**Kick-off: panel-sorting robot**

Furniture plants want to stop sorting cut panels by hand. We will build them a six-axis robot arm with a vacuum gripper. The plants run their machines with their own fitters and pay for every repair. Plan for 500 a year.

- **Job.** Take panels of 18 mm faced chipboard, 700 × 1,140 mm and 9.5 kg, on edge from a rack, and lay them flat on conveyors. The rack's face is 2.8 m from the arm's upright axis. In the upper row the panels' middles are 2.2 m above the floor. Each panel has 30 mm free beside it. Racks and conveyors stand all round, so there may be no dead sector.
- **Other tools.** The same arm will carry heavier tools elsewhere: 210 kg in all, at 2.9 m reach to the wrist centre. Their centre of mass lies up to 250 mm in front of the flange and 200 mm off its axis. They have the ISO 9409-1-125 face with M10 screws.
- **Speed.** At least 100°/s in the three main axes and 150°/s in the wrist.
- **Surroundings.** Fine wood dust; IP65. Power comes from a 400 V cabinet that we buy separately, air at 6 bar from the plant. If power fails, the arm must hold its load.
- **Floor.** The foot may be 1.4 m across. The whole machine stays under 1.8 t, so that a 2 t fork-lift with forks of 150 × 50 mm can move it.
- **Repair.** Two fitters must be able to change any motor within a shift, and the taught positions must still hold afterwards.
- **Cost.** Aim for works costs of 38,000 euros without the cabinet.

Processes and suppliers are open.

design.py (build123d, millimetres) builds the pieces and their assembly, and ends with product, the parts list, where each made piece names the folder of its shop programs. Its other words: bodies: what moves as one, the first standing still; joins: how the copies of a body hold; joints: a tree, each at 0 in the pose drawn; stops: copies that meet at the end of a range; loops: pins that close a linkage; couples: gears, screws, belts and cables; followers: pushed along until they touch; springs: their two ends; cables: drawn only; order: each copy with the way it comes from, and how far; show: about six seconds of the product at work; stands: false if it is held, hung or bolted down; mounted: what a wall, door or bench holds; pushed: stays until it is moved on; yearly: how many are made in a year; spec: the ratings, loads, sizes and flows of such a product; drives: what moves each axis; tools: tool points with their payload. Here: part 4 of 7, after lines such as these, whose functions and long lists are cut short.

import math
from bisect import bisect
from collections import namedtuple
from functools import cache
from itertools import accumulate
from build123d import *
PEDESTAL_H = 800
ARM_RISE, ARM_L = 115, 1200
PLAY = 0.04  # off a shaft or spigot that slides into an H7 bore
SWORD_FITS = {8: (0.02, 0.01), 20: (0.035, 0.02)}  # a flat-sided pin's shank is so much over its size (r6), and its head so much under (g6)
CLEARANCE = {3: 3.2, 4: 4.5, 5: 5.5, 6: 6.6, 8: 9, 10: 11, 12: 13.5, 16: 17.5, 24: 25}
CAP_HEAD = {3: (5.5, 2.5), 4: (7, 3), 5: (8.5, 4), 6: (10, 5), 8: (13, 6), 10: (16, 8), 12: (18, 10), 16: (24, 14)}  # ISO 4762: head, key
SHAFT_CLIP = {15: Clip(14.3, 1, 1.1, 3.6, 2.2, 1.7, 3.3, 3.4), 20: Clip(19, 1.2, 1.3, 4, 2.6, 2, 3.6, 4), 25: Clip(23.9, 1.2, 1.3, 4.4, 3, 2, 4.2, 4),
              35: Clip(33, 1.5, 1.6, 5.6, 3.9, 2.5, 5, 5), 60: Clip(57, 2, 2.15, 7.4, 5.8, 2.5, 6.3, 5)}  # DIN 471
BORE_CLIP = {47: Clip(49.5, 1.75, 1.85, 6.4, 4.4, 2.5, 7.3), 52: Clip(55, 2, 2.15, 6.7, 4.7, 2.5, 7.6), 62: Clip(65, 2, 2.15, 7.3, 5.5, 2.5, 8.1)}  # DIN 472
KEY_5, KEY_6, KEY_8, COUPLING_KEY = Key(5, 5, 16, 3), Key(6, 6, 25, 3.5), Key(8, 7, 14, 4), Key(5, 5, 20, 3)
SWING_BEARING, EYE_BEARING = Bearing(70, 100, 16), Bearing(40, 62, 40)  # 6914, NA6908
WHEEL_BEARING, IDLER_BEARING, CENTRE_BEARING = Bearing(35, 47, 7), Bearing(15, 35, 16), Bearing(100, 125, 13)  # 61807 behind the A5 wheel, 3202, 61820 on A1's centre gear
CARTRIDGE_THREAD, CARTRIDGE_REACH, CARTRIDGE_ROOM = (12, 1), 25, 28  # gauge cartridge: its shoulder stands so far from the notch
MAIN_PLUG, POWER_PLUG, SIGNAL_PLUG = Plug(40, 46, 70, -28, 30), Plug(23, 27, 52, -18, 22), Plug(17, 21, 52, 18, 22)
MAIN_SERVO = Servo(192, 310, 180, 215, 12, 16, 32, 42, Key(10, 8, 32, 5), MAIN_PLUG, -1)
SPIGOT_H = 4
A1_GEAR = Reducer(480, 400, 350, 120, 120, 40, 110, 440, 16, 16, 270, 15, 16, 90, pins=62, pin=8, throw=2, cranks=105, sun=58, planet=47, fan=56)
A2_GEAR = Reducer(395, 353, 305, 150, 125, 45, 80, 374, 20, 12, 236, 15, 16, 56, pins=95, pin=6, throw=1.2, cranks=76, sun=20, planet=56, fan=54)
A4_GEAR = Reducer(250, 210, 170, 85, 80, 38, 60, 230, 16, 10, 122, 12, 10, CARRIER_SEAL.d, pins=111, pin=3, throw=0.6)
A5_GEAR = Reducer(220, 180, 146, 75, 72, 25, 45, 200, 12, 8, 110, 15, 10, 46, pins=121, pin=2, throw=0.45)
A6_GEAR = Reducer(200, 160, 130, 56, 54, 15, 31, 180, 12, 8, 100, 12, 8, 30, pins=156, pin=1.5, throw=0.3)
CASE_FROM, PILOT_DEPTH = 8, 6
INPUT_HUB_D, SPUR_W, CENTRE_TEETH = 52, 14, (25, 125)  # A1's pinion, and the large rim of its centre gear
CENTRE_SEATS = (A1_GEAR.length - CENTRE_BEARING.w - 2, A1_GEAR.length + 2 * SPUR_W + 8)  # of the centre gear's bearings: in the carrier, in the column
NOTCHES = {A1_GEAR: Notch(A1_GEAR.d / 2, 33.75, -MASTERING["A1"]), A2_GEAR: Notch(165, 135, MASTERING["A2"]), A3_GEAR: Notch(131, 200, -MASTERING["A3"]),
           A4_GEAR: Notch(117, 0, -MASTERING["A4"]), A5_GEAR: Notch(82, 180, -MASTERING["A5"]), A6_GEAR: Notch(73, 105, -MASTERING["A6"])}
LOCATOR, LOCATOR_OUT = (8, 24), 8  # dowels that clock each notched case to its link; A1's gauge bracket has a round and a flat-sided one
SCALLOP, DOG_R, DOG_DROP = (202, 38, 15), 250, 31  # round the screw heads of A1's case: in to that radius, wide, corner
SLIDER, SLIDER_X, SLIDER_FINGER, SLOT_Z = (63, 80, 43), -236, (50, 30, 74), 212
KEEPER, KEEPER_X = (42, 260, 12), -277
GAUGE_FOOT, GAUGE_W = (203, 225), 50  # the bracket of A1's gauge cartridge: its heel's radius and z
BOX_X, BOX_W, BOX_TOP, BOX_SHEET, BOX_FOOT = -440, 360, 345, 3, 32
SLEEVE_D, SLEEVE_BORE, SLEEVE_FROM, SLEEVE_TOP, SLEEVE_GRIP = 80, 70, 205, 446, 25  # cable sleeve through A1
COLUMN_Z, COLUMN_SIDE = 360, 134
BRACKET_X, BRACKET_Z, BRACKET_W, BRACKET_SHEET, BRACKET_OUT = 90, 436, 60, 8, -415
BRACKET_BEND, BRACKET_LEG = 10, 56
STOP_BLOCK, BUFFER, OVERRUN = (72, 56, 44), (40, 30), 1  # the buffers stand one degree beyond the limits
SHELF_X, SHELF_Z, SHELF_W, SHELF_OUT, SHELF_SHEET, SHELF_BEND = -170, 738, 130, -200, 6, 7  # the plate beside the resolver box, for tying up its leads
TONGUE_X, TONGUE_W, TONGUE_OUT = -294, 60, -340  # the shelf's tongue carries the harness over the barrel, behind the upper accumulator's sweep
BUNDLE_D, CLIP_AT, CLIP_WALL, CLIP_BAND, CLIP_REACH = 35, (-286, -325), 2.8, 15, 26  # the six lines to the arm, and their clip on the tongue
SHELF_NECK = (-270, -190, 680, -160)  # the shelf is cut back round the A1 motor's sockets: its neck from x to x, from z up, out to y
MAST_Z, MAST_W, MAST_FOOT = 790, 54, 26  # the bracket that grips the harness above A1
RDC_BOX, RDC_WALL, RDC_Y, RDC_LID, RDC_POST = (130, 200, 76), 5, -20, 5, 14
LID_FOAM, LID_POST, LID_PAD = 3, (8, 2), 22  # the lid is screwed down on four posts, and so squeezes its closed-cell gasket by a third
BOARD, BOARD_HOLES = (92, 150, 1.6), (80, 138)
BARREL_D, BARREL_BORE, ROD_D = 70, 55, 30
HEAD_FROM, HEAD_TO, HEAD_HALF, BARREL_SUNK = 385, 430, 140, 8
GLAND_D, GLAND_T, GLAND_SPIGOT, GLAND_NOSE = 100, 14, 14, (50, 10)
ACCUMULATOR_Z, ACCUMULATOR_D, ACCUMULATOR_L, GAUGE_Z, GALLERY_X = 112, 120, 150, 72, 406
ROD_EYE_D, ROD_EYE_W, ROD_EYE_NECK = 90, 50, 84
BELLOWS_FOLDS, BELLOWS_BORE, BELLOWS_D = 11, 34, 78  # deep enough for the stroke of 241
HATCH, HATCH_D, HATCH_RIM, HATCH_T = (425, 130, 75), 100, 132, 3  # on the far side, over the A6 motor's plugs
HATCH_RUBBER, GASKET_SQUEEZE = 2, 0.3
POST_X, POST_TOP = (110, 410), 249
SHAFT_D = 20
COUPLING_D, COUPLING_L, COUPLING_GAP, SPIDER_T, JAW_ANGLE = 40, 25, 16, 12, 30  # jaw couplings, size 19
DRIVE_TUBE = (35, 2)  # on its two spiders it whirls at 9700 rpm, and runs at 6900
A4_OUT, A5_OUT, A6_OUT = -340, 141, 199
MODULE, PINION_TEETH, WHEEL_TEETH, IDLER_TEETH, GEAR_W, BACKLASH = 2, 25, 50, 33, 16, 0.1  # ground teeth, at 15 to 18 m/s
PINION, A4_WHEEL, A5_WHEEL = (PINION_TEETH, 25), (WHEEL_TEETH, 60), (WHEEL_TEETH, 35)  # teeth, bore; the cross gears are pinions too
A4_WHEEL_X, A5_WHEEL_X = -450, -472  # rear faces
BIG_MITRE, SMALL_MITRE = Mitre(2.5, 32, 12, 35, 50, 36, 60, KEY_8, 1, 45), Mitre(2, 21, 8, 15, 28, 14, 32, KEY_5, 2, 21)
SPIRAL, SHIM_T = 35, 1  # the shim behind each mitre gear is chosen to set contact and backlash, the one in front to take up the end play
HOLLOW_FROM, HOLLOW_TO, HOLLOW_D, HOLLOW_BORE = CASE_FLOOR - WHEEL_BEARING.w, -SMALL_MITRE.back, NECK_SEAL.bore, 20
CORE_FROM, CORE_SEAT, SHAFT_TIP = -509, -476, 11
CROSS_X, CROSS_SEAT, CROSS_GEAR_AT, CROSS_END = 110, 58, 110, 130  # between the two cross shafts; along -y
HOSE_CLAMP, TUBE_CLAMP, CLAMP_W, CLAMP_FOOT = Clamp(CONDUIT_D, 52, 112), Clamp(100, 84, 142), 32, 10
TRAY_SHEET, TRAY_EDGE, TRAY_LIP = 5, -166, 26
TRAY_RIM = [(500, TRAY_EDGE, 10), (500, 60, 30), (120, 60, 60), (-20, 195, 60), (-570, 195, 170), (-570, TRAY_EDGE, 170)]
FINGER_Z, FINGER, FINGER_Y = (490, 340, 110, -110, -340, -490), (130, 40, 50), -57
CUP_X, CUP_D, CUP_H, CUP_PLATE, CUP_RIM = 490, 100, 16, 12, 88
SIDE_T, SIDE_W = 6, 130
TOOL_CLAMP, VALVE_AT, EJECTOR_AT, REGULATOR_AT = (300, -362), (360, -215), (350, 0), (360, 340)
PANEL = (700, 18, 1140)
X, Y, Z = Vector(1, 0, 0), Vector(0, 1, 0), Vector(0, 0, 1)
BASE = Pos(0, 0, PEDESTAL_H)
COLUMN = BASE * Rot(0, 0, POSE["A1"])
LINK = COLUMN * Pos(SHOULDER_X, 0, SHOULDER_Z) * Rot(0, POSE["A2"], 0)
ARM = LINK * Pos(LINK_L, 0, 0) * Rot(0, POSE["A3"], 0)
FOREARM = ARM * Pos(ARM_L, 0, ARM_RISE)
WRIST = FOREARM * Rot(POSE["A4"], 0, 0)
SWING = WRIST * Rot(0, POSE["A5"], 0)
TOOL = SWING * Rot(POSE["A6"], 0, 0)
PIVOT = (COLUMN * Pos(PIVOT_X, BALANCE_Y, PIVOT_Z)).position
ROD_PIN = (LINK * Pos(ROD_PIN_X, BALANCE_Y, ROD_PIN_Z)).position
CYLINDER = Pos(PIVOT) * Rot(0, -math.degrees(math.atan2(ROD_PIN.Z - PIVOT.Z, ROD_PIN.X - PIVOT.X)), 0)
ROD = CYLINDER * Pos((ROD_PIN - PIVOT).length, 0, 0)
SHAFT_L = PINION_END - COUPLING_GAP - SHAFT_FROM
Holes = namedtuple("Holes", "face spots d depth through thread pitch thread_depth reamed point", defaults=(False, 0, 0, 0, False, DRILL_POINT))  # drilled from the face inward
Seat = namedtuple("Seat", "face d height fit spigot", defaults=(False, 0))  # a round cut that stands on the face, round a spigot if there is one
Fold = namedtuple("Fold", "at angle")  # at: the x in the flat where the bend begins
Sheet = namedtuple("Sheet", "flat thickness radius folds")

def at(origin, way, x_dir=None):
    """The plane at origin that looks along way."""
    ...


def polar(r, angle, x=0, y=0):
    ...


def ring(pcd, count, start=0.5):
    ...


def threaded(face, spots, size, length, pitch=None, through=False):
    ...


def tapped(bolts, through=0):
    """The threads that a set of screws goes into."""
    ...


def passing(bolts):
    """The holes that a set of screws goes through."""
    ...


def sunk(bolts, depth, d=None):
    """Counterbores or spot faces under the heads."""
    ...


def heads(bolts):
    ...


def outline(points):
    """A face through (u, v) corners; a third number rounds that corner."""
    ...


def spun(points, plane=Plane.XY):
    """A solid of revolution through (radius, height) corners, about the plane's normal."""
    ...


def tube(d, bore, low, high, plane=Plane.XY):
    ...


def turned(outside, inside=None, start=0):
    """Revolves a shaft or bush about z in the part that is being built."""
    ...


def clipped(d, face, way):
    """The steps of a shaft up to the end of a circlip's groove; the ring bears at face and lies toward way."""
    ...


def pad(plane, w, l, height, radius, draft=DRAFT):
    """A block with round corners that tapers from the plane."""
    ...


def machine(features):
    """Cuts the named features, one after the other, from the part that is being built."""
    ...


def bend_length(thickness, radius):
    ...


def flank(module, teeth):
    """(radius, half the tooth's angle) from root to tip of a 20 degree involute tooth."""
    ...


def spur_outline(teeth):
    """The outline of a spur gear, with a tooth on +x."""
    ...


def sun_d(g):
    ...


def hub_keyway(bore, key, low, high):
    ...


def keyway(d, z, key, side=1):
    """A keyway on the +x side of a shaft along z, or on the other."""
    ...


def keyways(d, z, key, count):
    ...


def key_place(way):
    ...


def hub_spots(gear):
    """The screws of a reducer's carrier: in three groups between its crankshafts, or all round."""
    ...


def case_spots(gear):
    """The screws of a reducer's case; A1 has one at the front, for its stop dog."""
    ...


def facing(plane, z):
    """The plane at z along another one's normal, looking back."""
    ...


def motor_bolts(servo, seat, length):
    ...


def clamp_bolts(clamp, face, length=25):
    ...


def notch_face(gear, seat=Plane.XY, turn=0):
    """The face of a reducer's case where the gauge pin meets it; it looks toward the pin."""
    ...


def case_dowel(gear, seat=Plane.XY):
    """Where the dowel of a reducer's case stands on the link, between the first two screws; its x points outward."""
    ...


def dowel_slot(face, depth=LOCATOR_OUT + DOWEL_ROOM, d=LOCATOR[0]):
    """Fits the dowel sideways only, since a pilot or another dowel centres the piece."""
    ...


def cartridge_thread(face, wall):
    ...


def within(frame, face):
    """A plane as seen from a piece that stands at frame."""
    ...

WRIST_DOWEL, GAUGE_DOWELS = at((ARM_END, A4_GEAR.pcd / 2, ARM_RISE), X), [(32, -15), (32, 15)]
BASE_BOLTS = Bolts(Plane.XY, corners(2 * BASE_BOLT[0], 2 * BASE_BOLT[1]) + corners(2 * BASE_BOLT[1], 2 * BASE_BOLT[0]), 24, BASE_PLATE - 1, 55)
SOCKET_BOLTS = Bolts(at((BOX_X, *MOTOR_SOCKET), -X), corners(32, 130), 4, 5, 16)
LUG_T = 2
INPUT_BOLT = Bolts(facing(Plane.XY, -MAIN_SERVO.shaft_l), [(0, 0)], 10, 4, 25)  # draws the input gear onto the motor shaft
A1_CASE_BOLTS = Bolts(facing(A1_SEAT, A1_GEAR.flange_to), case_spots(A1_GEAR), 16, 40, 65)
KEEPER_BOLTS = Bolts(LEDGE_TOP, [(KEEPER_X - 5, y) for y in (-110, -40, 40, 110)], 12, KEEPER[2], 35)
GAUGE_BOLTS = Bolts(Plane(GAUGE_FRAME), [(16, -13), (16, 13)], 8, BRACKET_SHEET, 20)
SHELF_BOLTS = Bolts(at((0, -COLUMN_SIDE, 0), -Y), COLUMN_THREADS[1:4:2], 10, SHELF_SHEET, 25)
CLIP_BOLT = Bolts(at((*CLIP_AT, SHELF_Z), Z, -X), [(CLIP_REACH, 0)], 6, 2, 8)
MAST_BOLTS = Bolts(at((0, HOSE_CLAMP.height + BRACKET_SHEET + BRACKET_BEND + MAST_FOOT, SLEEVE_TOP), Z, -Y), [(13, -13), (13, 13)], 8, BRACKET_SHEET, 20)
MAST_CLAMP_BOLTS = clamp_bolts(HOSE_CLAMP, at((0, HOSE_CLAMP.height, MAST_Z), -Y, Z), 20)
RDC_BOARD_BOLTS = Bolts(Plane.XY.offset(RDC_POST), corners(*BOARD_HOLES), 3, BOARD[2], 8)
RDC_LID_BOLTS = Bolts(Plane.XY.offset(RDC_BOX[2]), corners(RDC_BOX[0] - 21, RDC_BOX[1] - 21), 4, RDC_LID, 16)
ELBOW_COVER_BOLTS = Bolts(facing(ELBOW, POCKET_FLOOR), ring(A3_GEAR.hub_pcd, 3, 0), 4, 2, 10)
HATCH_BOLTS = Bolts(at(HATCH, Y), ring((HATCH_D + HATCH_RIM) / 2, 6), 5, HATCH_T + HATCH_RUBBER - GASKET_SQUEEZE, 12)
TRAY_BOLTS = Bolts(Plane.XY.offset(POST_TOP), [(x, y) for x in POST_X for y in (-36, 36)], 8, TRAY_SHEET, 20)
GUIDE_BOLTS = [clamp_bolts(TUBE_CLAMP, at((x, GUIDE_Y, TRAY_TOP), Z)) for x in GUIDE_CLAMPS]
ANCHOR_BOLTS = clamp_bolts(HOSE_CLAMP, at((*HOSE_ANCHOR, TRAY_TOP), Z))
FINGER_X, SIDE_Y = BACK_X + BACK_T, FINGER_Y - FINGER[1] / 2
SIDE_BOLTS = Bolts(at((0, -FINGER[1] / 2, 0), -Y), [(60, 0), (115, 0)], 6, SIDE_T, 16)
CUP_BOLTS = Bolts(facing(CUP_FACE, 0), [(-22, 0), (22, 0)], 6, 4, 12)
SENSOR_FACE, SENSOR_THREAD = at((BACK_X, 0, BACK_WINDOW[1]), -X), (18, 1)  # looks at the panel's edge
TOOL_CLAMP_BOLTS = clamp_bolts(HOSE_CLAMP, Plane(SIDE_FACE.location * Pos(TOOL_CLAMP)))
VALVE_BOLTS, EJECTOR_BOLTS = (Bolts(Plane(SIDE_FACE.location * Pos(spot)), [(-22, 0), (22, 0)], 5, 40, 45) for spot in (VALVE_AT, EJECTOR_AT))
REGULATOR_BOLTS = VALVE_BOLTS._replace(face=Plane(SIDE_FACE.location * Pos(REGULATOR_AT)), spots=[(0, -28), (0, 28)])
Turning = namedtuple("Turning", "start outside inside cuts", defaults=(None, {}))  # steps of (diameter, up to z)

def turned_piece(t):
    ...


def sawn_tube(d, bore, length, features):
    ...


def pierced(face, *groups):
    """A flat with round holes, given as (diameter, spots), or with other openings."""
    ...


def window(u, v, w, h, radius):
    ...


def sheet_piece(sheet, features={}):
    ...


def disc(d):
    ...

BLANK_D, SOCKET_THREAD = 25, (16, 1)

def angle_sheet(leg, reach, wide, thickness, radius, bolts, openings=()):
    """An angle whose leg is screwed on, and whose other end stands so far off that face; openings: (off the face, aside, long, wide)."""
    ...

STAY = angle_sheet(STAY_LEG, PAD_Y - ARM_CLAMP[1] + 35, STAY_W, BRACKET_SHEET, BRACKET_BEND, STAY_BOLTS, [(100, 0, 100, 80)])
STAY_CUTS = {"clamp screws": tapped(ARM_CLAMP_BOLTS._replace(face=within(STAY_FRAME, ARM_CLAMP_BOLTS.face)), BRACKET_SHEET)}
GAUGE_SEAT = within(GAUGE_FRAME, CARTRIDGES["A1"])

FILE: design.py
GAUGE_BRACKET = angle_sheet(GAUGE_SEAT.origin.X - BRACKET_SHEET - BRACKET_BEND, GAUGE_SEAT.origin.Z + 15, GAUGE_W, BRACKET_SHEET, BRACKET_BEND, GAUGE_BOLTS)
GAUGE_CUTS = {"cartridge": cartridge_thread(GAUGE_SEAT, BRACKET_SHEET), "dowels": Holes(facing(Plane.XY, 0), GAUGE_DOWELS, LOCATOR[0], BRACKET_SHEET, True, reamed=True)}
SHELF_FRAME = at((SHELF_X, -COLUMN_SIDE, SHELF_BOLTS.spots[0][1] - 16), -Y, Z).location
SHELF_CUTS = {"clip screw": tapped(CLIP_BOLT._replace(face=within(SHELF_FRAME, CLIP_BOLT.face)), SHELF_SHEET)}
MAST_CUTS = {"clamp screws": tapped(MAST_CLAMP_BOLTS._replace(face=within(MAST_BOLTS.face.location, MAST_CLAMP_BOLTS.face)), BRACKET_SHEET), "foot screws": passing(MAST_BOLTS._replace(face=Plane.XY))}

KEEPER_STRIP = Sheet(pierced(window(KEEPER_X, 0, *KEEPER[:2], 4), (CLEARANCE[12], KEEPER_BOLTS.spots)), KEEPER[2], 0, [])
HATCH_COVER = Sheet(pierced(disc(HATCH_RIM), (CLEARANCE[5], HATCH_BOLTS.spots)), HATCH_T, 0, [])
HATCH_GASKET = Sheet(pierced(HATCH_COVER.flat, (HATCH_D, [(0, 0)])), HATCH_RUBBER, 0, [])


def make_conduit_stay():
    return sheet_piece(STAY, STAY_CUTS)


def make_gauge_bracket():
    return sheet_piece(GAUGE_BRACKET, GAUGE_CUTS)


def shelf_sheet():
    leg = SHELF_Z - SHELF_SHEET - SHELF_BEND - SHELF_FRAME.position.Z
    wall = leg + bend_length(SHELF_SHEET, SHELF_BEND) - SHELF_SHEET - SHELF_BEND - COLUMN_SIDE
    half, edge, end = SHELF_W / 2, wall - SHELF_OUT, wall - TONGUE_OUT
    front, rear = (SHELF_X - TONGUE_X + side * TONGUE_W / 2 for side in (-1, 1))
    behind, ahead, below, beyond = SHELF_X - SHELF_NECK[0], SHELF_X - SHELF_NECK[1], SHELF_NECK[2] - SHELF_FRAME.position.Z, wall - SHELF_NECK[3]
    rim = [(0, -half, 8), (below, -half, 8), (below, ahead, 10), (beyond, ahead, 8), (beyond, -half, 8), (edge, -half, 8), (edge, front, 25), (end, front, 8), (end, rear, 8),
           (edge, rear, 30), (beyond, behind, 8), (below + 15, behind, 8), (below - 20, half, 8), (0, half, 8)]
    slots = [window(edge - 13, v, 8, 14, 3) for v in (-45, -15, 15, 45)]  # for cable ties
    return Sheet(pierced(outline(rim), (CLEARANCE[SHELF_BOLTS.size], [(16, x - SHELF_X) for x, _ in SHELF_BOLTS.spots]), slots), SHELF_SHEET, SHELF_BEND, [Fold(leg, 90)])


def make_cable_shelf():
    return sheet_piece(shelf_sheet(), SHELF_CUTS)


def mast_sheet():
    clamp = MAST_FOOT + bend_length(BRACKET_SHEET, BRACKET_BEND) - BRACKET_SHEET - BRACKET_BEND + MAST_Z - SLEEVE_TOP
    head = HOSE_CLAMP.screws / 2 + 14
    half = [(0, MAST_W / 2, 10), (clamp - CLAMP_W / 2, MAST_W / 2, 10), (clamp - CLAMP_W / 2, head, 8), (clamp + CLAMP_W / 2, head, 8)]
    return Sheet(outline([(u, -v, r) for u, v, r in half] + half[::-1]), BRACKET_SHEET, BRACKET_BEND, [Fold(MAST_FOOT, 90)])


def make_harness_bracket():
    return sheet_piece(mast_sheet(), MAST_CUTS)


def make_slider_keeper():
    return sheet_piece(KEEPER_STRIP)


def make_hatch_cover():
    return sheet_piece(HATCH_COVER)


def make_hatch_gasket():
    return sheet_piece(HATCH_GASKET)


TRAY_FRAME = at((0, 0, POST_TOP), Z, -Y).location


def tray_sheet():
    radius, edge = 7, -TRAY_EDGE
    lip = edge + 2 + bend_length(TRAY_SHEET, radius)
    rim = [(-y, x, r) for x, y, r in TRAY_RIM] + [(edge, -150), (lip + TRAY_LIP, -150, 6), (lip + TRAY_LIP, 480, 6), (edge, 480)]
    slots = [window(lip + TRAY_LIP - 11, x, 10, 22, 4) for x in range(-115, 460, 40)]  # for cable ties
    return Sheet(pierced(outline(rim), (CLEARANCE[8], [(-p.position.Y, p.position.X) for b in (TRAY_BOLTS, *GUIDE_BOLTS, ANCHOR_BOLTS) for p in heads(b)]), slots), TRAY_SHEET, radius, [Fold(edge + 2, -90)])


def make_hose_tray():
    return sheet_piece(tray_sheet(), {})


ELBOW_COVER = Sheet(pierced(disc(214), (CLEARANCE[4], ELBOW_COVER_BOLTS.spots)), ELBOW_COVER_BOLTS.grip, 0, [])
RESOLVER_LID = Sheet(pierced(window(0, 0, *RDC_BOX[:2], 10), (CLEARANCE[4], RDC_LID_BOLTS.spots)), RDC_LID, 0, [])
GASKET_QUARTER = [(RDC_BOX[0] / 2 - u, RDC_BOX[1] / 2 - v, r) for u, v, r in ((6, 18.5, 3), (18.5, 18.5, 9), (18.5, 6, 3))]
GASKET = Sheet(pierced(RESOLVER_LID.flat, outline([(i * u, j * v, r) for i, j in ((1, 1), (-1, 1), (-1, -1), (1, -1)) for u, v, r in GASKET_QUARTER[::i * j]]), (LID_POST[0] + 0.5, RDC_LID_BOLTS.spots)), LID_FOAM, 0, [])
SIDE_SPOTS = [(FINGER_X + u, z) for z in FINGER_Z for u, _ in SIDE_BOLTS.spots]
SIDE_PLATE = Sheet(pierced(window(FINGER_X + 6 + SIDE_W / 2, 0, SIDE_W, 2 * FINGER_Z[0] + FINGER[2], 6), (CLEARANCE[6], SIDE_SPOTS),
                           (CLEARANCE[8], [(TOOL_CLAMP[0] + u, TOOL_CLAMP[1] + v) for u, v in TOOL_CLAMP_BOLTS.spots]),
                           [window(FINGER_X + 6 + SIDE_W / 2, z, 70, high, 12) for z, high in ((415, 70), (225, 130))]), SIDE_T, 0, [])
SIDE_CUTS = {name: tapped(b._replace(face=at((*spot, SIDE_T), Z)), SIDE_T) for name, b, spot in
             (("valve screws", VALVE_BOLTS, VALVE_AT), ("ejector screws", EJECTOR_BOLTS, EJECTOR_AT), ("regulator screws", REGULATOR_BOLTS, REGULATOR_AT))}


def make_elbow_cover():
    return sheet_piece(ELBOW_COVER)


def make_resolver_lid():
    return sheet_piece(RESOLVER_LID)


def make_lid_gasket():
    return sheet_piece(GASKET)


def make_side_plate():
    return sheet_piece(SIDE_PLATE, SIDE_CUTS)


def make_resolver_board():
    with BuildPart() as piece:
        with BuildSketch():
            Rectangle(*BOARD[:2])
            with Locations(*RDC_BOARD_BOLTS.spots):
                Circle(CLEARANCE[3] / 2, mode=Mode.SUBTRACT)
        extrude(amount=BOARD[2])
    return piece.part


# ================================================================ bought parts
def hexagon(flats, low, high):
    return Solid.extrude(Plane.XY.offset(low) * outline(ring(flats / math.cos(math.pi / 6), 6, 0)), Z * (high - low))


def revolved(points):
    with BuildPart() as piece:
        revolve(Plane.XZ * outline(points), Axis.Z)
    return piece.part


@cache
def make_screw(size, length):
    head, key = CAP_HEAD[size]
    with BuildPart() as piece:
        turned([(size, 0), (head, size)], None, -length)
        add(hexagon(key, 0.45 * size, size), mode=Mode.SUBTRACT)
    return piece.part


def make_base_bolt():
    with BuildPart() as piece:
        turned([(BASE_BOLTS.size, 2)], None, -BASE_BOLTS.length)
        add(hexagon(36, 0, 15))
    return piece.part


def make_nut(size, flats, high):
    with BuildPart() as piece:
        add(hexagon(flats, 0, high))
        Hole(size / 2)
    return piece.part


def make_clamp_nut():
    with BuildPart() as piece:
        add([hexagon(13, 0, 6.8), tube(12, 0, 0, 9.2)])  # with its nylon insert
        Hole(4)
    return piece.part


def make_set_screw(size, length):
    with BuildPart() as piece:
        turned([(size, 0)], None, -length)
        add(hexagon(size / 2, -3, 0), mode=Mode.SUBTRACT)
    return piece.part


def make_sword_pin(d, length, shank):
    """Its head is relieved toward the round pin, so that the distance between their holes may stray."""
    over, under = SWORD_FITS[d]
    with BuildPart() as piece:
        turned([(d + over, shank), (d - under, length)])
        with Locations(*[(0, side * d / 2, length) for side in (-1, 1)]):
            Box(d, 0.7 * d, 2 * (length - shank), mode=Mode.SUBTRACT)
    return piece.part


def make_dowel(d, length, over=0):
    return turned_piece(Turning(0, [(d + over, length)]))


def make_key(key):
    with BuildPart() as piece:
        with BuildSketch():
            SlotOverall(key.l, key.w)
        extrude(amount=key.h)
    return piece.part


def make_shaft_circlip(d):
    c = SHAFT_CLIP[d]
    inner, across = c.groove / 2, c.gap / 2 + c.wide / 2
    with BuildPart() as piece:
        with BuildSketch() as flat:
            with Locations((0, 0.2 * c.back)):
                Circle(inner + 0.8 * c.back)
            with Locations((-across, -0.6 * inner), (across, -0.6 * inner)):
                Rectangle(c.wide, inner + c.lug, align=(Align.CENTER, Align.MAX))
            Circle(inner + c.lug, mode=Mode.INTERSECT)
            Circle(inner, mode=Mode.SUBTRACT)
            Rectangle(c.gap, inner + 2 * c.lug, align=(Align.CENTER, Align.MAX), mode=Mode.SUBTRACT)
            fillet(flat.vertices(), 0.15 * c.back)
            down = math.sqrt((inner + c.lug - c.hole) ** 2 - across ** 2)
            with Locations((-across, -down), (across, -down)):
                Circle(c.hole / 2, mode=Mode.SUBTRACT)
        extrude(amount=c.ring)
    return piece.part


def make_bore_circlip(d):
    c = BORE_CLIP[d]
    outer, across = c.groove / 2, c.gap / 2 + c.hole
    reach = outer - c.lug + c.hole
    turn = math.asin(across / reach)
    with BuildPart() as piece:
        with BuildSketch() as flat:
            Circle(outer + c.back)
            with Locations((0, -0.2 * c.back)):
                Circle(outer - 0.8 * c.back, mode=Mode.SUBTRACT)
            with Locations(Rot(0, 0, math.degrees(turn)) * Pos(-c.gap / 4, -outer)):
                Rectangle(2 * c.hole + c.gap / 2, 2 * c.lug)
            mirror(about=Plane.YZ)
            Circle(outer, mode=Mode.INTERSECT)
            Rectangle(c.gap, 2 * outer, align=(Align.CENTER, Align.MAX), mode=Mode.SUBTRACT)
            fillet(flat.vertices(), 0.2 * c.back)
            with Locations(*[(side * across, -reach * math.cos(turn)) for side in (-1, 1)]):
                Circle(c.hole / 2, mode=Mode.SUBTRACT)
        extrude(amount=c.ring)
    return piece.part


def race(b):
    return b.bore + 0.32 * (b.d - b.bore)


def ball_track(b, room=0):
    """The ring that the balls sweep; the needles of the eye bearing run on plain races."""
    return [] if b is EYE_BEARING else [Solid.make_torus((b.d + b.bore) / 4, 0.14 * (b.d - b.bore) + room, Plane.XY.offset(b.w / 2))]


def make_inner_ring(b):
    with BuildPart() as piece:
        add(tube(race(b), b.bore, 0, b.w))
        for groove in ball_track(b, 0.05):
            add(groove, mode=Mode.SUBTRACT)
    return piece.part


def make_outer_ring(b):
    ball, land = race(b) / 2 + 0.03, b.d / 2 - 0.16 * (b.d - b.bore)  # with its balls and cage; bearings that lie in oil are open, and the one above A1's bath is sealed and greased
    with BuildPart() as piece:
        add([spun([(land, 0), (b.d / 2, 0), (b.d / 2, b.w), (land, b.w), (land, b.w - 0.3), (ball, b.w - 0.3), (ball, 0.3), (land, 0.3)]), *ball_track(b)])
    return piece.part


def make_lip_seal(s):
    r, h = s.bore / 2, (s.d - s.bore) / 2
    return revolved([(r + a * h, b * s.w) for a, b in ((0.22, 0), (1, 0), (1, 1), (0.74, 1), (0.72, 0.3), (0.34, 0.3), (0.34, 0.95), (0.2, 0.95), (0, 0.72), (0.2, 0.28))])


def make_cup_seal(s):
    inner, outer = (-0.13, 1) if s.bore == ROD_D else (0, 1.16)  # the running lip as it stands free
    r, h = s.bore / 2, (s.d - s.bore) / 2
    return revolved([(r + a * h, b * s.w) for a, b in ((0.06, 0), (0.94, 0), (outer, 0.8), (outer, 1), (0.75, 1), (0.5, 0.5), (0.25, 1), (inner, 1), (inner, 0.8))])


def make_o_ring(bore, cord):
    with BuildPart() as piece:
        Torus((bore + cord) / 2, cord / 2)
    return piece.part


def make_guide_ring(d, bore, width):
    with BuildPart() as piece:
        add(tube(d, bore, 0, width))
        Box(d, 2, 2 * width, align=(Align.MIN, Align.CENTER, Align.CENTER), mode=Mode.SUBTRACT)
    return piece.part


def make_screw_plug():
    with BuildPart() as piece:
        turned([(16, 0), (21, 4)], None, -12)
        add(hexagon(8, -3.5, 4), mode=Mode.SUBTRACT)
    return piece.part


# Servomotors: the flange lies on z = 0 and the shaft points to -z
def servo_zones(s):
    """Where the winding ends, the brake ends and the square housing ends."""
    return s.length - 110, s.length - 62, s.length - 30


def plug_place(s, plug):
    return at((plug.aside, s.side / 2 + plug.rise, s.length - 62 - 22 * s.plug_way), Z * -s.plug_way).location


def make_motor_housing(s):
    winding, brake, end = servo_zones(s)
    half, notch = s.side / 2, (s.pcd / 2 - s.screw) * math.sqrt(2) - s.side / 2
    cross = [p for i, j in ((1, 1), (-1, 1), (-1, -1), (1, -1)) for p in [(i * half, j * notch), (i * notch, j * half)][::i * j]]
    with BuildPart() as piece:
        extrude(window(0, 0, s.side, s.side, s.screw), s.flange)
        extrude(outline(cross), end)
        extrude(Plane.XY.offset(s.flange + 3 * s.screw) * pierced(window(0, 0, s.side, s.side, 4), [window(u * 1.3, v * 1.3, 0.6 * abs(u) + 2 * s.screw, 0.6 * abs(u) + 2 * s.screw, s.screw) for u, v in ring(s.pcd, 4)]), end - s.flange - 3 * s.screw)
        add(spun([(0, end), (half - 6, end), (half - 8, s.length - 8, 6), (half * 0.45, s.length - 6), (half * 0.4, s.length), (0, s.length)]))
        add(spun([(0, s.length), (9, s.length), (9, s.length + 4, 2), (0, s.length + 4)]) - hexagon(6, s.length + 1, s.length + 4))  # the screw in the middle of the end cap
        add(tube(s.spigot - PLAY, 0, -SPIGOT_H, 0))
        for z in (winding, brake):  # seams between the housing's sections
            extrude(Plane.XY.offset(z) * pierced(disc(2 * s.side), window(0, 0, s.side - 3, s.side - 3, 4)), 2, mode=Mode.SUBTRACT)
        for plug in (s.plug, SIGNAL_PLUG):  # angled sockets
            socket = Plane(plug_place(s, plug))
            add([pad(at(socket.offset(-20).origin + Y * (plug.thread / 2 + 3), -Y), plug.d, 32, plug.rise + plug.thread / 2 + 7, 6, 0), tube(plug.thread, 0, -10, 10, socket)])
        add(spun([(0, -SPIGOT_H), (s.shaft / 2 + 3.05, -SPIGOT_H), (s.shaft / 2 + 3.05, 30), (0.39 * s.side, 30), (0.39 * s.side, brake), (0.25 * s.side, brake), (0.25 * s.side, s.length - 14), (0, s.length - 14)]), mode=Mode.SUBTRACT)
        machine({"screws": passing(motor_bolts(s, Plane.XY, 0))})
    return piece.part


def make_motor_stator(s):
    top, out, bore = servo_zones(s)[0], 0.39 * s.side, 0.22 * s.side + 0.6
    return revolved([(bore + 3, 34), (out - 3, 34), (out - 3, 48), (out, 48), (out, top - 18), (out - 3, top - 18), (out - 3, top - 4), (bore + 3, top - 4), (bore + 3, top - 18), (bore, top - 18), (bore, 48), (bore + 3, 48)])


def make_motor_brake(s):
    low, high, _ = servo_zones(s)
    return revolved([(s.shaft / 2 + 0.05, low + 2), (0.33 * s.side, low + 2), (0.33 * s.side, low + 18), (0.39 * s.side, low + 18), (0.39 * s.side, high), (s.shaft / 2 + 0.05, high)])


def make_motor_resolver(s):
    low = servo_zones(s)[1] + 10
    return revolved([(6.05, low), (0.25 * s.side, low), (0.25 * s.side, low + 24), (6.05, low + 24)])


def make_motor_rotor(s):
    winding, brake, end = servo_zones(s)
    with BuildPart() as piece:
        turned([(s.shaft, -SPIGOT_H + 2), (s.shaft + 6, 30.1), (s.shaft + 14, 48), (0.44 * s.side, winding - 18), (s.shaft + 14, winding + 1.9), (s.shaft, brake + 4), (12, end + 6)], None, -s.shaft_l)
        add(key_place(keyway(s.shaft, 3 + s.key.l / 2 - s.shaft_l, s.key)) * make_key(s.key))
        if s is MAIN_SERVO:
            machine({"centre thread": tapped(INPUT_BOLT)})
    return piece.part


def make_plug(plug):
    thread, r, end = plug.thread / 2, plug.d / 2, plug.length
    return revolved([(thread, 0), (r, 0), (r, 16), (r - 1.5, 17), (r - 1.5, end - 14), (r - 0.5, end - 13), (r - 0.5, end - 5), (r - 4, end), (0, end), (0, 11), (thread, 11)])


# Cycloidal reducers. The lobes are drawn just clear of the pins and the spur teeth are left off
CRANK_D, ROLLERS = 36, 8


def layers(g):
    """The bounds of front bearing, two discs and rear bearing."""
    low = CASE_FROM + 4
    return [low + k * (g.case_to - 4 - low) / 4 for k in range(5)]


def crank_spots(g):
    return ring(2 * g.cranks, 3, 0) if g.cranks else []


def posts(g, low, high, more=0):
    if not g.cranks:
        d = 2 * min(0.8 * g.hub_screw, (g.hub - g.hub_pcd) / 2 - 11)
        return [tube(d + more, 0, low, high, at((*spot, 0), Z)) for spot in hub_spots(g)]
    r, wide, half = g.hub_pcd / 2, 13 + more, 35 + more / 2
    return [Rot(0, 0, 60 + 120 * k - half) * Solid.revolve(Plane.XZ * outline([(r - wide, low), (r + wide, low), (r + wide, high), (r - wide, high)]), 2 * half, Axis.Z) for k in range(3)]


def case_holes(g):
    spots, face = case_spots(g), Plane.XY.offset(g.flange_to)
    return threaded(face, spots, g.screw, g.flange_to - g.flange_from, through=True) if g is A2_GEAR else Holes(face, spots, CLEARANCE[g.screw], g.flange_to - g.flange_from, True)


def carrier_threads(g):
    return threaded(facing(Plane.XY, 0), hub_spots(g), g.hub_screw, 2 * g.hub_screw)


def make_reducer_case(g):
    z, r, pilot = layers(g), g.hub / 2, (g.pilot - PLAY) / 2
    with BuildPart() as piece:
        revolve(Plane.XZ * outline([(r + 0.5, CASE_FROM), (pilot, CASE_FROM), (pilot, g.flange_from), (g.d / 2 - 2, g.flange_from), (g.d / 2, g.flange_from + 2), (g.d / 2, g.flange_to), (pilot, g.flange_to), (pilot, g.case_to - 1),
                                    (pilot - 1, g.case_to), (r + 5, g.case_to), (r + 5, z[3]), (r + 2, z[3]), (r + 2, z[1]), (r + 5, z[1]), (r + 5, z[0]), (r + 0.5, z[0])]), Axis.Z)
        with BuildSketch(Plane.XY.offset(z[1])), PolarLocations(r + 2, g.pins, 180 / g.pins):
            Circle(g.pin / 2)
        extrude(amount=z[3] - z[1])
        slot = dowel_slot(case_dowel(g), g.flange_to - g.flange_from) if g in (A5_GEAR, A6_GEAR) else dowel_slot(case_dowel(g))  # those two are pinned once their mitre gears mesh
        machine({"screws": case_holes(g), "dowel": slot})
        if g is A1_GEAR:  # scallops round the screw heads
            add([pad(Plane(Rot(0, 0, k * 360 / g.count) * Pos(g.d / 2, 0, g.flange_from)), g.d - 2 * SCALLOP[0], SCALLOP[1], g.flange_to - g.flange_from - A1_CASE_BOLTS.grip, SCALLOP[2], 0) for k in range(g.count)], mode=Mode.SUBTRACT)
        if g is A4_GEAR:  # a rib brings the notch out past the screw heads
            add(pad(at((g.d / 2 - 13, 0, CASE_FROM), Z), 22, 14, g.flange_from - CASE_FROM, 2, 0))
        with Locations(notch_face(g, turn=NOTCHES[g].turned).location):
            Box(8, 2.5, 2.5, rotation=(45, 0, 0), mode=Mode.SUBTRACT)
    return piece.part


def make_reducer_carrier(g, through=None):
    z, r = layers(g), g.hub / 2
    with BuildPart() as piece:
        turned([(g.hub - PLAY, z[0] - 0.05), (g.hub - 16.1, z[1])], [(g.bore, z[1])])
        add(posts(g, z[1], z[3]))
        turned([(g.hub - 16.1, z[4] + 0.05), (g.hub - 10, g.length)], [(g.bore, g.length)], z[3])
        if g.cranks:
            machine({"crankshafts": Holes(Plane.XY.offset(g.length), crank_spots(g), CRANK_D, g.length - 6, True)})
        if g is A1_GEAR:  # its oil runs down through the crankshafts' bearings
            machine({"oil ways": Holes(Plane.XY.offset(6), crank_spots(g), CRANK_D - 12, 6, True), "centre bearing": Seat(Plane.XY.offset(CENTRE_SEATS[0]), CENTRE_BEARING.d, g.length - CENTRE_SEATS[0], True),
                     "relief": Seat(Plane.XY.offset(CENTRE_SEATS[0] - 1), CENTRE_BEARING.d - 8, 1)})
        bolts = through and through._replace(face=Plane.XY)
        machine({"counterbores": sunk(bolts, g.length - bolts.grip), "screws": passing(bolts)} if through else {"screws": carrier_threads(g)})
    return piece.part


def make_cycloid_disc(g, side):
    z, lobes = layers(g), g.pins - 1
    low = z[1] if side > 0 else z[2]
    wave = [Vector(polar((g.hub - g.pin) / 2 + 1.6 + g.throw * (side * math.cos(k * math.pi / 2) - 1), k * 90 / lobes)) for k in range(4 * lobes)]
    with BuildPart() as piece:
        with BuildSketch(Plane.XY.offset(low + PLAY)):
            make_face(Wire([Edge.make_three_point_arc(wave[k - 1], wave[k], wave[k + 1]) for k in range(0, 4 * lobes, 2)]).edges())
            with Locations(*[(u + side * g.throw, v) for u, v in crank_spots(g)] or [(0, 0)]):
                Circle(((CRANK_D if g.cranks else g.bore + 0.1) + ROLLERS) / 2, mode=Mode.SUBTRACT)
            Circle(g.bore / 2, mode=Mode.SUBTRACT)
        extrude(amount=z[2] - z[1] - 2 * PLAY)
        add(posts(g, z[1], z[3], 4), mode=Mode.SUBTRACT)
    return piece.part


def make_main_bearing(g):
    z = layers(g)
    return sawn_tube(g.hub + 10, g.hub - 16, z[1] - z[0], {})


def make_crankshaft(g):
    z, wheel = layers(g), 2 * g.cranks - sun_d(g) - 1
    with BuildPart() as piece:
        turned([(CRANK_D, g.length + 2), (wheel, g.length + 2 + SPUR_W)], None, 6)
        add([tube(CRANK_D + ROLLERS, 0, low, high, at((side * g.throw, 0, 0), Z)) for side, low, high in ((1, z[1], z[2]), (-1, z[2], z[3]))])
    return piece.part


def make_centre_gear():
    (low, high), b, top = CENTRE_SEATS, CENTRE_BEARING, A1_GEAR.length + 4 + 2 * SPUR_W
    steps = [(b.bore, low + b.w), (b.bore + 6, A1_GEAR.length + 2), (sun_d(A1_GEAR), top - SPUR_W), (MODULE * CENTRE_TEETH[1] - 1, top), (b.bore + 6, high), (b.bore, high + b.w)]
    return turned_piece(Turning(low, steps, [(A1_GEAR.bore, high + b.w)]))


def make_input_gear(d, reach):
    s = MAIN_SERVO
    with BuildPart() as piece:
        turned([(d, SPUR_W + 2 - reach), (INPUT_HUB_D, -SPIGOT_H - 2)], None, -reach)
        add([tube(s.shaft, 0, -s.shaft_l, 0), hub_keyway(s.shaft, s.key, -s.shaft_l, 0)], mode=Mode.SUBTRACT)
        machine({"counterbore": sunk(INPUT_BOLT, reach), "screw": passing(INPUT_BOLT)})
    return piece.part


def eccentric_shaft(g, d, shoulder, clip, end, key, keys=1):
    """The input shaft of a wrist reducer."""
    return Turning(10, [(g.bore - 0.1, shoulder), *clipped(d, clip, 1), (d, end)], [(HOLLOW_D + 3, end)] if g is A4_GEAR else None, {"keyways": keyways(d, (shoulder + clip) / 2, key, keys)})


A4_INPUT = eccentric_shaft(A4_GEAR, A4_WHEEL[1], *[A4_OUT - A4_WHEEL_X + x for x in (-GEAR_W, 0, 5)], KEY_8)
A5_INPUT = eccentric_shaft(A5_GEAR, BIG_MITRE.bore, *[A5_OUT - y for y in (BIG_MITRE.back, BIG_MITRE.front, -HOLLOW_TO)], BIG_MITRE.key)
A6_INPUT = eccentric_shaft(A6_GEAR, SMALL_MITRE.bore, *[A6_OUT - CROSS_X - x for x in (SMALL_MITRE.back, SMALL_MITRE.front, SHAFT_TIP)], SMALL_MITRE.key, SMALL_MITRE.keys)


def make_eccentric_shaft(g, t):
    z = layers(g)
    with BuildPart() as piece:
        turned(t.outside, t.inside, t.start)
        for side, low in ((1, z[1]), (-1, z[2])):  # the eccentrics, with their rollers
            with BuildSketch(Plane.XY.offset(low + 0.05)):
                with Locations((side * g.throw, 0)):
                    Circle((g.bore + ROLLERS) / 2 - g.throw)
                Circle(g.bore / 2 - 1, mode=Mode.SUBTRACT)
            extrude(amount=z[2] - z[1] - 0.1)
        machine(t.cuts)
    return piece.part


def make_spur_gear(teeth, bore, key=KEY_8):
    with BuildPart() as piece:
        turned([(MODULE * (teeth + 2) + 0.02, GEAR_W)], [(bore, GEAR_W)])
        extrude(disc(2 * MODULE * teeth) - spur_outline(teeth), GEAR_W, dir=Z, mode=Mode.SUBTRACT)
        if key:
            add(hub_keyway(bore, key, 0, GEAR_W), mode=Mode.SUBTRACT)
    return piece.part


def make_idler_gear():
    with BuildPart() as piece:
        add([make_spur_gear(IDLER_TEETH, IDLER_BEARING.d, None), make_outer_ring(IDLER_BEARING)])
    return piece.part


def jaws(count, start, low, high):
    """The jaws of a coupling's hub, or the legs of its spider."""
    side = Plane.XZ * outline([(SHAFT_D / 2 + 1, low), (COUPLING_D / 2 - 1, low), (COUPLING_D / 2 - 1, high), (SHAFT_D / 2 + 1, high)])
    return [Rot(0, 0, start + 360 * k / count - JAW_ANGLE / 2) * Solid.revolve(side, JAW_ANGLE, Axis.Z) for k in range(count)]


def make_coupling_hub(t, key):
    (bore, end), = t.inside
    with BuildPart() as piece:
        turned(t.outside, t.inside, t.start)
        add(hub_keyway(bore, key, t.start, end), mode=Mode.SUBTRACT)
        machine(t.cuts)
        add(jaws(3, 2 * JAW_ANGLE, 0, COUPLING_GAP - 2))
    return piece.part


def make_coupling_spider():
    low = (COUPLING_GAP - SPIDER_T) / 2
    with BuildPart() as piece:
        add([tube(SHAFT_D + 2, SHAFT_D - 4, low, low + SPIDER_T), *jaws(6, JAW_ANGLE, low, low + SPIDER_T)])
        with BuildSketch(), PolarLocations((SHAFT_D + COUPLING_D) / 4, 6, JAW_ANGLE):  # pips that space the hubs
            Circle(2)
        extrude(amount=COUPLING_GAP)
    return piece.part


def make_drive_shaft():
    d, wall = DRIVE_TUBE
    with BuildPart() as piece:
        turned([(COUPLING_D, 10), (d, SHAFT_L - 10), (COUPLING_D, SHAFT_L)], [(SHAFT_D, COUPLING_L), (d - 2 * wall, SHAFT_L - COUPLING_L), (SHAFT_D, SHAFT_L)])
        add(jaws(3, 0, 2 - COUPLING_GAP, 0) + jaws(3, 0, SHAFT_L, SHAFT_L + COUPLING_GAP - 2))
    return piece.part


def make_gauge_cartridge():
    """A guided pin under a cap; the mastering gauge screws on in place of the cap, and presses the pin into the notch."""
    with BuildPart() as piece:
        turned([(4, -18), (CARTRIDGE_THREAD[0], 0), (14, 13)], None, 1 - CARTRIDGE_REACH)
        add(hexagon(17, 0, 5))
    return piece.part


def make_mitre_gear(m, hand):
    """A spiral bevel gear for shafts at 90 degrees, right-handed (1) or left: apex at the origin, the middle of a tooth and a keyway on +x."""
    cone, slant = m.module * m.teeth / math.sqrt(2), math.sqrt(0.5)
    toe = 1 - m.face / cone
    spot = lambda share, rise: (share * (cone + rise) * slant, share * (cone - rise) * slant)
    side = [(r - cone, 180 / m.teeth - half * math.sqrt(2)) for r, half in flank(m.module, m.teeth * math.sqrt(2))]
    side += [tuple(b + (b - a) / 2 for a, b in zip(*side[-2:]))]  # runs out past the tip

    def gap_section(share):
        twist = math.degrees(hand * math.tan(math.radians(SPIRAL)) / slant * math.log(2 * share / (1 + toe)))
        left, right = ([Vector(*polar(spot(share, rise)[0], twist + way * angle), spot(share, rise)[1]) for rise, angle in side] for way in (1, -1))
        middle = Vector(*polar(slant, twist), slant)
        left, right = ([p * (share * cone / p.dot(middle)) for p in (row[0], row[-5], row[-1])] for row in (left, right))
        return Wire([Edge.make_three_point_arc(*left), Edge.make_line(left[-1], right[-1]), Edge.make_three_point_arc(*right[::-1]), Edge.make_line(right[0], left[0])])

    gap = Solid.make_loft([gap_section(share) for share in (toe - 0.04, (1 + toe) / 2, 1.04)])
    heel, nose, front, back = spot(1, -2.4 * m.module), spot(toe, -1.5 * m.module), m.front + SHIM_T, m.back - SHIM_T
    with BuildPart() as piece:
        revolve(Plane.XZ * outline([(m.bore / 2, front), (nose[0] - 2, front), nose, spot(toe, m.module), spot(1, m.module), heel, (m.hub / 2, heel[1]), (m.hub / 2, back), (m.bore / 2, back)]), Axis.Z)
        add([Rot(0, 0, (k + 0.5) * 360 / m.teeth) * gap for k in range(m.teeth)], mode=Mode.SUBTRACT)
        add([Rot(0, 0, 180 * k) * hub_keyway(m.bore, m.key, 0, m.back) for k in range(m.keys)], mode=Mode.SUBTRACT)
    return piece.part


def make_shim(m):
    return sawn_tube(m.shim, m.bore + 0.06, SHIM_T, {})


def make_accumulator():
    r, top = ACCUMULATOR_D / 2, ACCUMULATOR_L
    with BuildPart() as piece:
        revolve(Plane.XZ * outline([(5, -12), (9, -12), (9, 0), (16, 0), (16, 14), (r, 24, 50), (r, top - 8, 48), (10, top - 6), (10, top), (0, top),
                                    (0, top - 14), (r - 6, top - 14, 44), (r - 6, 30, 44), (5, 22)]), Axis.Z)
        add(hexagon(36, 0, 12) - tube(10, 0, 0, 12))
    return piece.part


def make_gauge():
    with BuildPart() as piece:
        revolve(Plane.XZ * outline([(0, -11), (6, -11), (6, 0), (6.5, 0), (6.5, 32), (24, 32), (25, 54), (22, 54), (22, 52), (0, 52)]), Axis.Z)
        add(hexagon(17, 0, 10))
    return piece.part


def make_charging_valve():
    with BuildPart() as piece:
        turned([(16, 0), (14, 20)], None, -12)
        add(hexagon(22, 0, 8))
    return piece.part


BELLOWS_L = round((ROD_PIN - PIVOT).length - ROD_EYE_NECK - HEAD_TO - GLAND_T, 2)


def make_bellows():
    cuff, wall = GLAND_NOSE[1], 5  # measured across the axis; the flanks are 0.7 thick
    step = (BELLOWS_L - 2 * cuff - 4) / (2 * BELLOWS_FOLDS)
    folds = [(BELLOWS_D / 2 - wall if k % 2 else BELLOWS_BORE / 2, cuff + 2 + k * step) for k in range(1, 2 * BELLOWS_FOLDS)]
    large, small = [(GLAND_NOSE[0] / 2, 0), (GLAND_NOSE[0] / 2, cuff + 1)], [(ROD_D / 2, BELLOWS_L - cuff), (ROD_D / 2, BELLOWS_L)]
    inside = [(0.97 * r, z) for r, z in large] + folds + [(0.97 * r, z) for r, z in small]  # the cuffs are stretched on
    outside = [(r + 3, z) for r, z in large] + [(r + wall, z) for r, z in folds] + [(r + 3, z) for r, z in small]
    return revolved(inside + outside[::-1])


def make_cuff_clip(seat):
    with BuildPart() as piece:
        with BuildSketch():
            Circle(seat / 2 + 3.2)
            with Locations((seat / 2 + 4, 0)):
                Rectangle(6, 8)
            Circle(seat / 2 + 2.6, mode=Mode.SUBTRACT)
        extrude(amount=7)
    return piece.part


def make_buffer():
    return turned_piece(Turning(-20, [(8, 0), BUFFER]))


def make_clamp(c):
    with BuildPart() as piece:
        extrude(window(0, 0, CLAMP_W, c.screws + 22, 6), CLAMP_FOOT)
        extrude(window(0, 0, CLAMP_W - 4, 0.75 * c.bore, 3), c.height)
        if c is TUBE_CLAMP:  # webs for the hinge and the latch
            add([pad(at((0, side * c.bore / 2, 0), Z), CLAMP_W - 4, 20, c.height + c.bore / 2 + 8, 3, 0) for side in (-1, 1)])
        add(spun([(0, -CLAMP_W / 2), (c.bore / 2 + 11, -CLAMP_W / 2, 4), (c.bore / 2 + 11, CLAMP_W / 2, 4), (0, CLAMP_W / 2)], at((0, 0, c.height), X)))
        add(tube(c.bore + (c is HOSE_CLAMP), 0, -CLAMP_W, CLAMP_W, at((0, 0, c.height), X)), mode=Mode.SUBTRACT)
        machine({"screws": passing(clamp_bolts(c, Plane.XY))})
    return piece.part


def make_motor_socket():
    with BuildPart() as piece:
        extrude(window(0, 0, 46, 142, 4), SOCKET_BOLTS.grip)
        extrude(window(0, 0, 43, 120, 5), 28)
        extrude(window(0, 0, 30, 104, 3), -13)  # the contact insert
        machine({"screws": passing(SOCKET_BOLTS._replace(face=Plane.XY))})
    return piece.part


SHELL_SCREWS, SHELL_GLAND = threaded(facing(Plane.XY, 0), SOCKET_BOLTS.spots, SOCKET_BOLTS.size, 10), at((-55, 30, 36), -X)


def make_socket_shell():
    """Closes the socket's rear; the six motor cables leave it through the six holes of one gland."""
    with BuildPart() as piece:
        extrude(window(0, 0, 46, 142, 4), 15)
        extrude(window(0, 0, 52, 120, 5), 68)
        add([SHELL_GLAND.location * hexagon(50, -29, -10), tube(46, 0, -10, 0, SHELL_GLAND)])
        extrude(window(0, 0, 38, 112, 3), 64, mode=Mode.SUBTRACT)
        machine({"screws": SHELL_SCREWS, "cables": Holes(SHELL_GLAND, ring(28, 6), 12, 36, True)})
    return piece.part


HOOD_L = 135

def make_motor_hood():
    with BuildPart() as piece:
        add(pad(Plane.XY.offset(28), 50, 120, 78, 8, 2))
        add([hexagon(41, 106, 118), tube(36, 0, 106, HOOD_L)])
        add([pad(at((0, side * 42, 40), X).offset(-31), 14, 22, 62, 4, 0) for side in (-1, 1)])  # locking levers
    return piece.part


ROUND_PLUG_L = 62


def make_round_connector():
    with BuildPart() as piece:
        turned([(SOCKET_THREAD[0], 0), (20, 12), (27, 30), (22, 52), (16, ROUND_PLUG_L)], None, -12)
        add(hexagon(24, 0, 6))
    return piece.part


def make_blanking_plug():
    r = BLANK_D / 2 - 0.1
    return revolved([(0, 1), (r - 1.3, 1), (r - 1.3, -8), (r - 0.5, -8), (r + 0.5, -BOX_SHEET - 0.2), (r, -BOX_SHEET - 0.2), (r, 0), (18, 0), (17, 4), (0, 4)])


CABLE_GLAND_L = 22


def make_cable_gland():
    with BuildPart() as piece:
        turned([(12, 0), (14, CABLE_GLAND_L)], None, -7)
        add([hexagon(15, 0, 4), hexagon(15, 9, 17)])
        add(tube(7.2, 0, -7, CABLE_GLAND_L), mode=Mode.SUBTRACT)
    return piece.part


def make_cable_star(star):
    with BuildPart() as piece:
        with BuildSketch():
            Circle(star.d / 2)
            for k, d in enumerate(star.lines):
                with Locations(Rot(0, 0, 360 * k / len(star.lines)) * Pos(star.radius, 0)):
                    Circle(d / 2, mode=Mode.SUBTRACT)
                    Rectangle(star.d, 0.5, align=(Align.MIN, Align.CENTER), mode=Mode.SUBTRACT)
        extrude(amount=star.thick)
    return piece.part


def make_harness_clip():
    ring_axis = at((0, 0, BUNDLE_D / 2 + CLIP_WALL), Y)
    with BuildPart() as piece:
        extrude(window(CLIP_REACH / 2 + 3, 0, CLIP_REACH + 10, CLIP_BAND, 2), CLIP_BOLT.grip)
        add([tube(BUNDLE_D + 2 * CLIP_WALL - 0.2, BUNDLE_D, -CLIP_BAND / 2 - 1, CLIP_BAND / 2 + 1, ring_axis)])  # with its rubber lining
        machine({"screw": passing(CLIP_BOLT._replace(face=Plane.XY))})
    return piece.part


def make_earth_lug():
    with BuildPart() as piece:
        extrude(pierced(window(0, 8, 18, 36, 8), (8.4, [(0, 0)])), LUG_T)
        add(tube(9, 0, 20, 36, at((0, 0, 5), Y)))
    return piece.part


CUP_PORT, ELBOW_OUT = at((-CUP_D / 2 + 1, 0, CUP_PLATE / 2), -X), (14, 11)  # a side port keeps the cup flat; its elbow's mouth: aside, out
CUP_HOLES = {"screws": threaded(facing(Plane.XY, 0), CUP_BOLTS.spots, CUP_BOLTS.size, 9)._replace(depth=9.5), "port": threaded(CUP_PORT, [(0, 0)], 5, 6)._replace(depth=18)}


def make_cup_plate():
    with BuildPart() as piece:
        revolve(Plane.XZ * outline([(0, 0), (CUP_D / 2, 0), (CUP_D / 2, CUP_PLATE), (CUP_RIM / 2, CUP_PLATE), (CUP_RIM / 2, CUP_H), (CUP_RIM / 2 - 4, CUP_H), (CUP_RIM / 2 - 4, CUP_H - 2), (0, CUP_H - 2)]), Axis.Z)
        machine({"port face": Seat(CUP_PORT, 11, 2), **CUP_HOLES, "suction hole": Holes(Plane.XY.offset(CUP_H), [(16 - CUP_D / 2, 0)], 5, CUP_H - CUP_PLATE / 2 + 1)})
    return piece.part


def make_suction_cup():
    """The lip round the plate's rim, as it lies on the panel."""
    r, out = CUP_RIM / 2 - 0.2, CUP_D / 2
    return revolved([(r, CUP_PLATE), (out - 2, CUP_PLATE), (out - 2, CUP_PLATE + 2), (out + 1, CUP_H - 0.6), (out + 1, CUP_H), (out - 3, CUP_H), (r, CUP_PLATE + 2.5)])


def make_elbow_fitting():
    aside, out = ELBOW_OUT
    with BuildPart() as piece:
        turned([(5, 0), (9.6, out + 5.5)], None, -4)
        add(tube(9, 0, 0, aside, at((0, 0, out), X)))
        add([tube(3, 0, -4, out + 1), tube(4, 0, -2, aside, at((0, 0, out), X))], mode=Mode.SUBTRACT)
    return piece.part


def make_air_regulator():
    with BuildPart() as piece:
        extrude(window(0, 0, 30, 76, 4), 8)  # its foot stands between two screw heads
        extrude(Plane.XY.offset(8) * window(8, 0, 104, 76, 4), REGULATOR_BOLTS.grip - 8)
        add(spun([(0, 0), (8, 0), (8, 12), (25, 12), (25, 34), (22, 34), (22, 32), (0, 32)], at((35, 0, REGULATOR_BOLTS.grip), Z)))
        machine({"screws": passing(REGULATOR_BOLTS._replace(face=Plane.XY))})
    return piece.part


def make_air_unit(length, slices):
    """A block of valves or ejectors: a base with slices on it."""
    with BuildPart() as piece:
        extrude(window(0, 0, 66, length, 4), VALVE_BOLTS.grip)
        pitch = (length - 20) / slices
        add([pad(at((0, side * (10 + (k + 0.5) * pitch), VALVE_BOLTS.grip), Z), 58, pitch - 2, 30, 2, 0) for side in (-1, 1) for k in range(slices // 2)])
        machine({"screws": passing(VALVE_BOLTS._replace(face=Plane.XY))})
    return piece.part


SENSOR_L = 26


def make_panel_sensor():
    with BuildPart() as piece:
        turned([(SENSOR_THREAD[0], 14), (12, SENSOR_L)], None, -40)
        add(hexagon(24, 0, 4))
    return piece.part


def make_panel():
    with BuildPart() as piece:
        Box(*PANEL)
    return piece.part


# ================================================================ where every copy stands, and on which body
FRAMES = {"base": BASE, "column": COLUMN, "link arm": LINK, "arm": ARM, "wrist": WRIST, "swing": SWING, "flange": TOOL, "cylinder": CYLINDER, "rod": ROD, "trailing stop": BASE * Pos(SLIDER_X, 0, SLOT_Z),
          "A1 centre gear": COLUMN, "A1 rotor": COLUMN, "A2 rotor": COLUMN, "A3 rotor": ARM, "A4 shaft": FOREARM, "A4 input": FOREARM, "A5 shaft": FOREARM, "hollow shaft": WRIST, "A5 input": WRIST,
          "core shaft": WRIST, "first cross shaft": WRIST, "idler": SWING, "second cross shaft": SWING, "A6 input": SWING, "hose collar": ARM}
PLACES, BODIES, SCREWS = {}, {name: [] for name in FRAMES}, {}
FORE = Pos(ARM_L, 0, ARM_RISE)


def stand(piece, body_name, *spots):
    for spot in spots:
        PLACES.setdefault(piece, []).append(FRAMES[body_name] * (spot.location if isinstance(spot, Plane) else spot))
        BODIES[body_name].append(f"{piece}-{len(PLACES[piece])}")


def screw_in(piece, body_name, *sets, frame=Location()):
    SCREWS[piece] = (sets[0].size, sets[0].length)
    stand(piece, body_name, *[frame * head for bolts in sets for head in heads(bolts)])


def behind(sheet, *sets):
    """The places of nuts behind sheet metal."""
    return [head * facing(Plane.XY, -bolts.grip - sheet).location for bolts in sets for head in heads(bolts)]


def bolt_through(body_name, sheet, *sets):
    screw_in("Clamp bolt", body_name, *sets)
    stand("Clamp nut", body_name, *behind(sheet, *sets))


def along(spot, *distances):
    return [(spot.location if isinstance(spot, Plane) else spot) * Pos(0, 0, z) for z in distances]


def stand_reducer(axis, g, case, carrier):
    """case and carrier: (body, place of the output face)."""
    stand(f"{axis} reducer case", *case)
    stand(f"{axis} main bearing", case[0], *along(case[1], layers(g)[0], layers(g)[3]))
    for piece in ("reducer carrier", "front cycloid disc", "rear cycloid disc"):
        stand(f"{axis} {piece}", *carrier)
    if g.cranks:
        stand(f"{axis} crankshaft", carrier[0], *[carrier[1] * Pos(spot) for spot in crank_spots(g)])


def stand_motor(kind, s, body_name, seat, rotor_body, rotor):
    for piece in ("housing", "stator", "brake", "resolver"):
        stand(f"{kind} motor {piece}", body_name, seat)
    stand(f"{kind} motor rotor", rotor_body, rotor)
    stand("Main power plug" if s.plug is MAIN_PLUG else "Power plug", body_name, seat * plug_place(s, s.plug))
    stand("Resolver plug", body_name, seat * plug_place(s, SIGNAL_PLUG))


def stand_keys(body_name, place, key_ways):
    for key_way in key_ways:
        stand("Coupling key" if key_way.key is COUPLING_KEY else f"Key {key_way.key.w}", body_name, place * key_place(key_way))


def stand_mitre(piece, m, body_name, apex):
    stand(piece, body_name, apex)
    stand(f"Shim {m.bore}", body_name, *along(apex, m.back - SHIM_T, m.front))
    stand(f"Circlip {m.bore}", body_name, *along(apex, m.front - SHAFT_CLIP[m.bore].ring))


def stand_dowels(body_name, face, spots=((0, 0),), frame=Location()):
    stand("Locating dowel", body_name, *[frame * face.location * Pos(*spot, LOCATOR_OUT - LOCATOR[1]) for spot in spots])


# Pedestal and base
stand("Pedestal foot", "base", Pos(0, 0, -PEDESTAL_H))
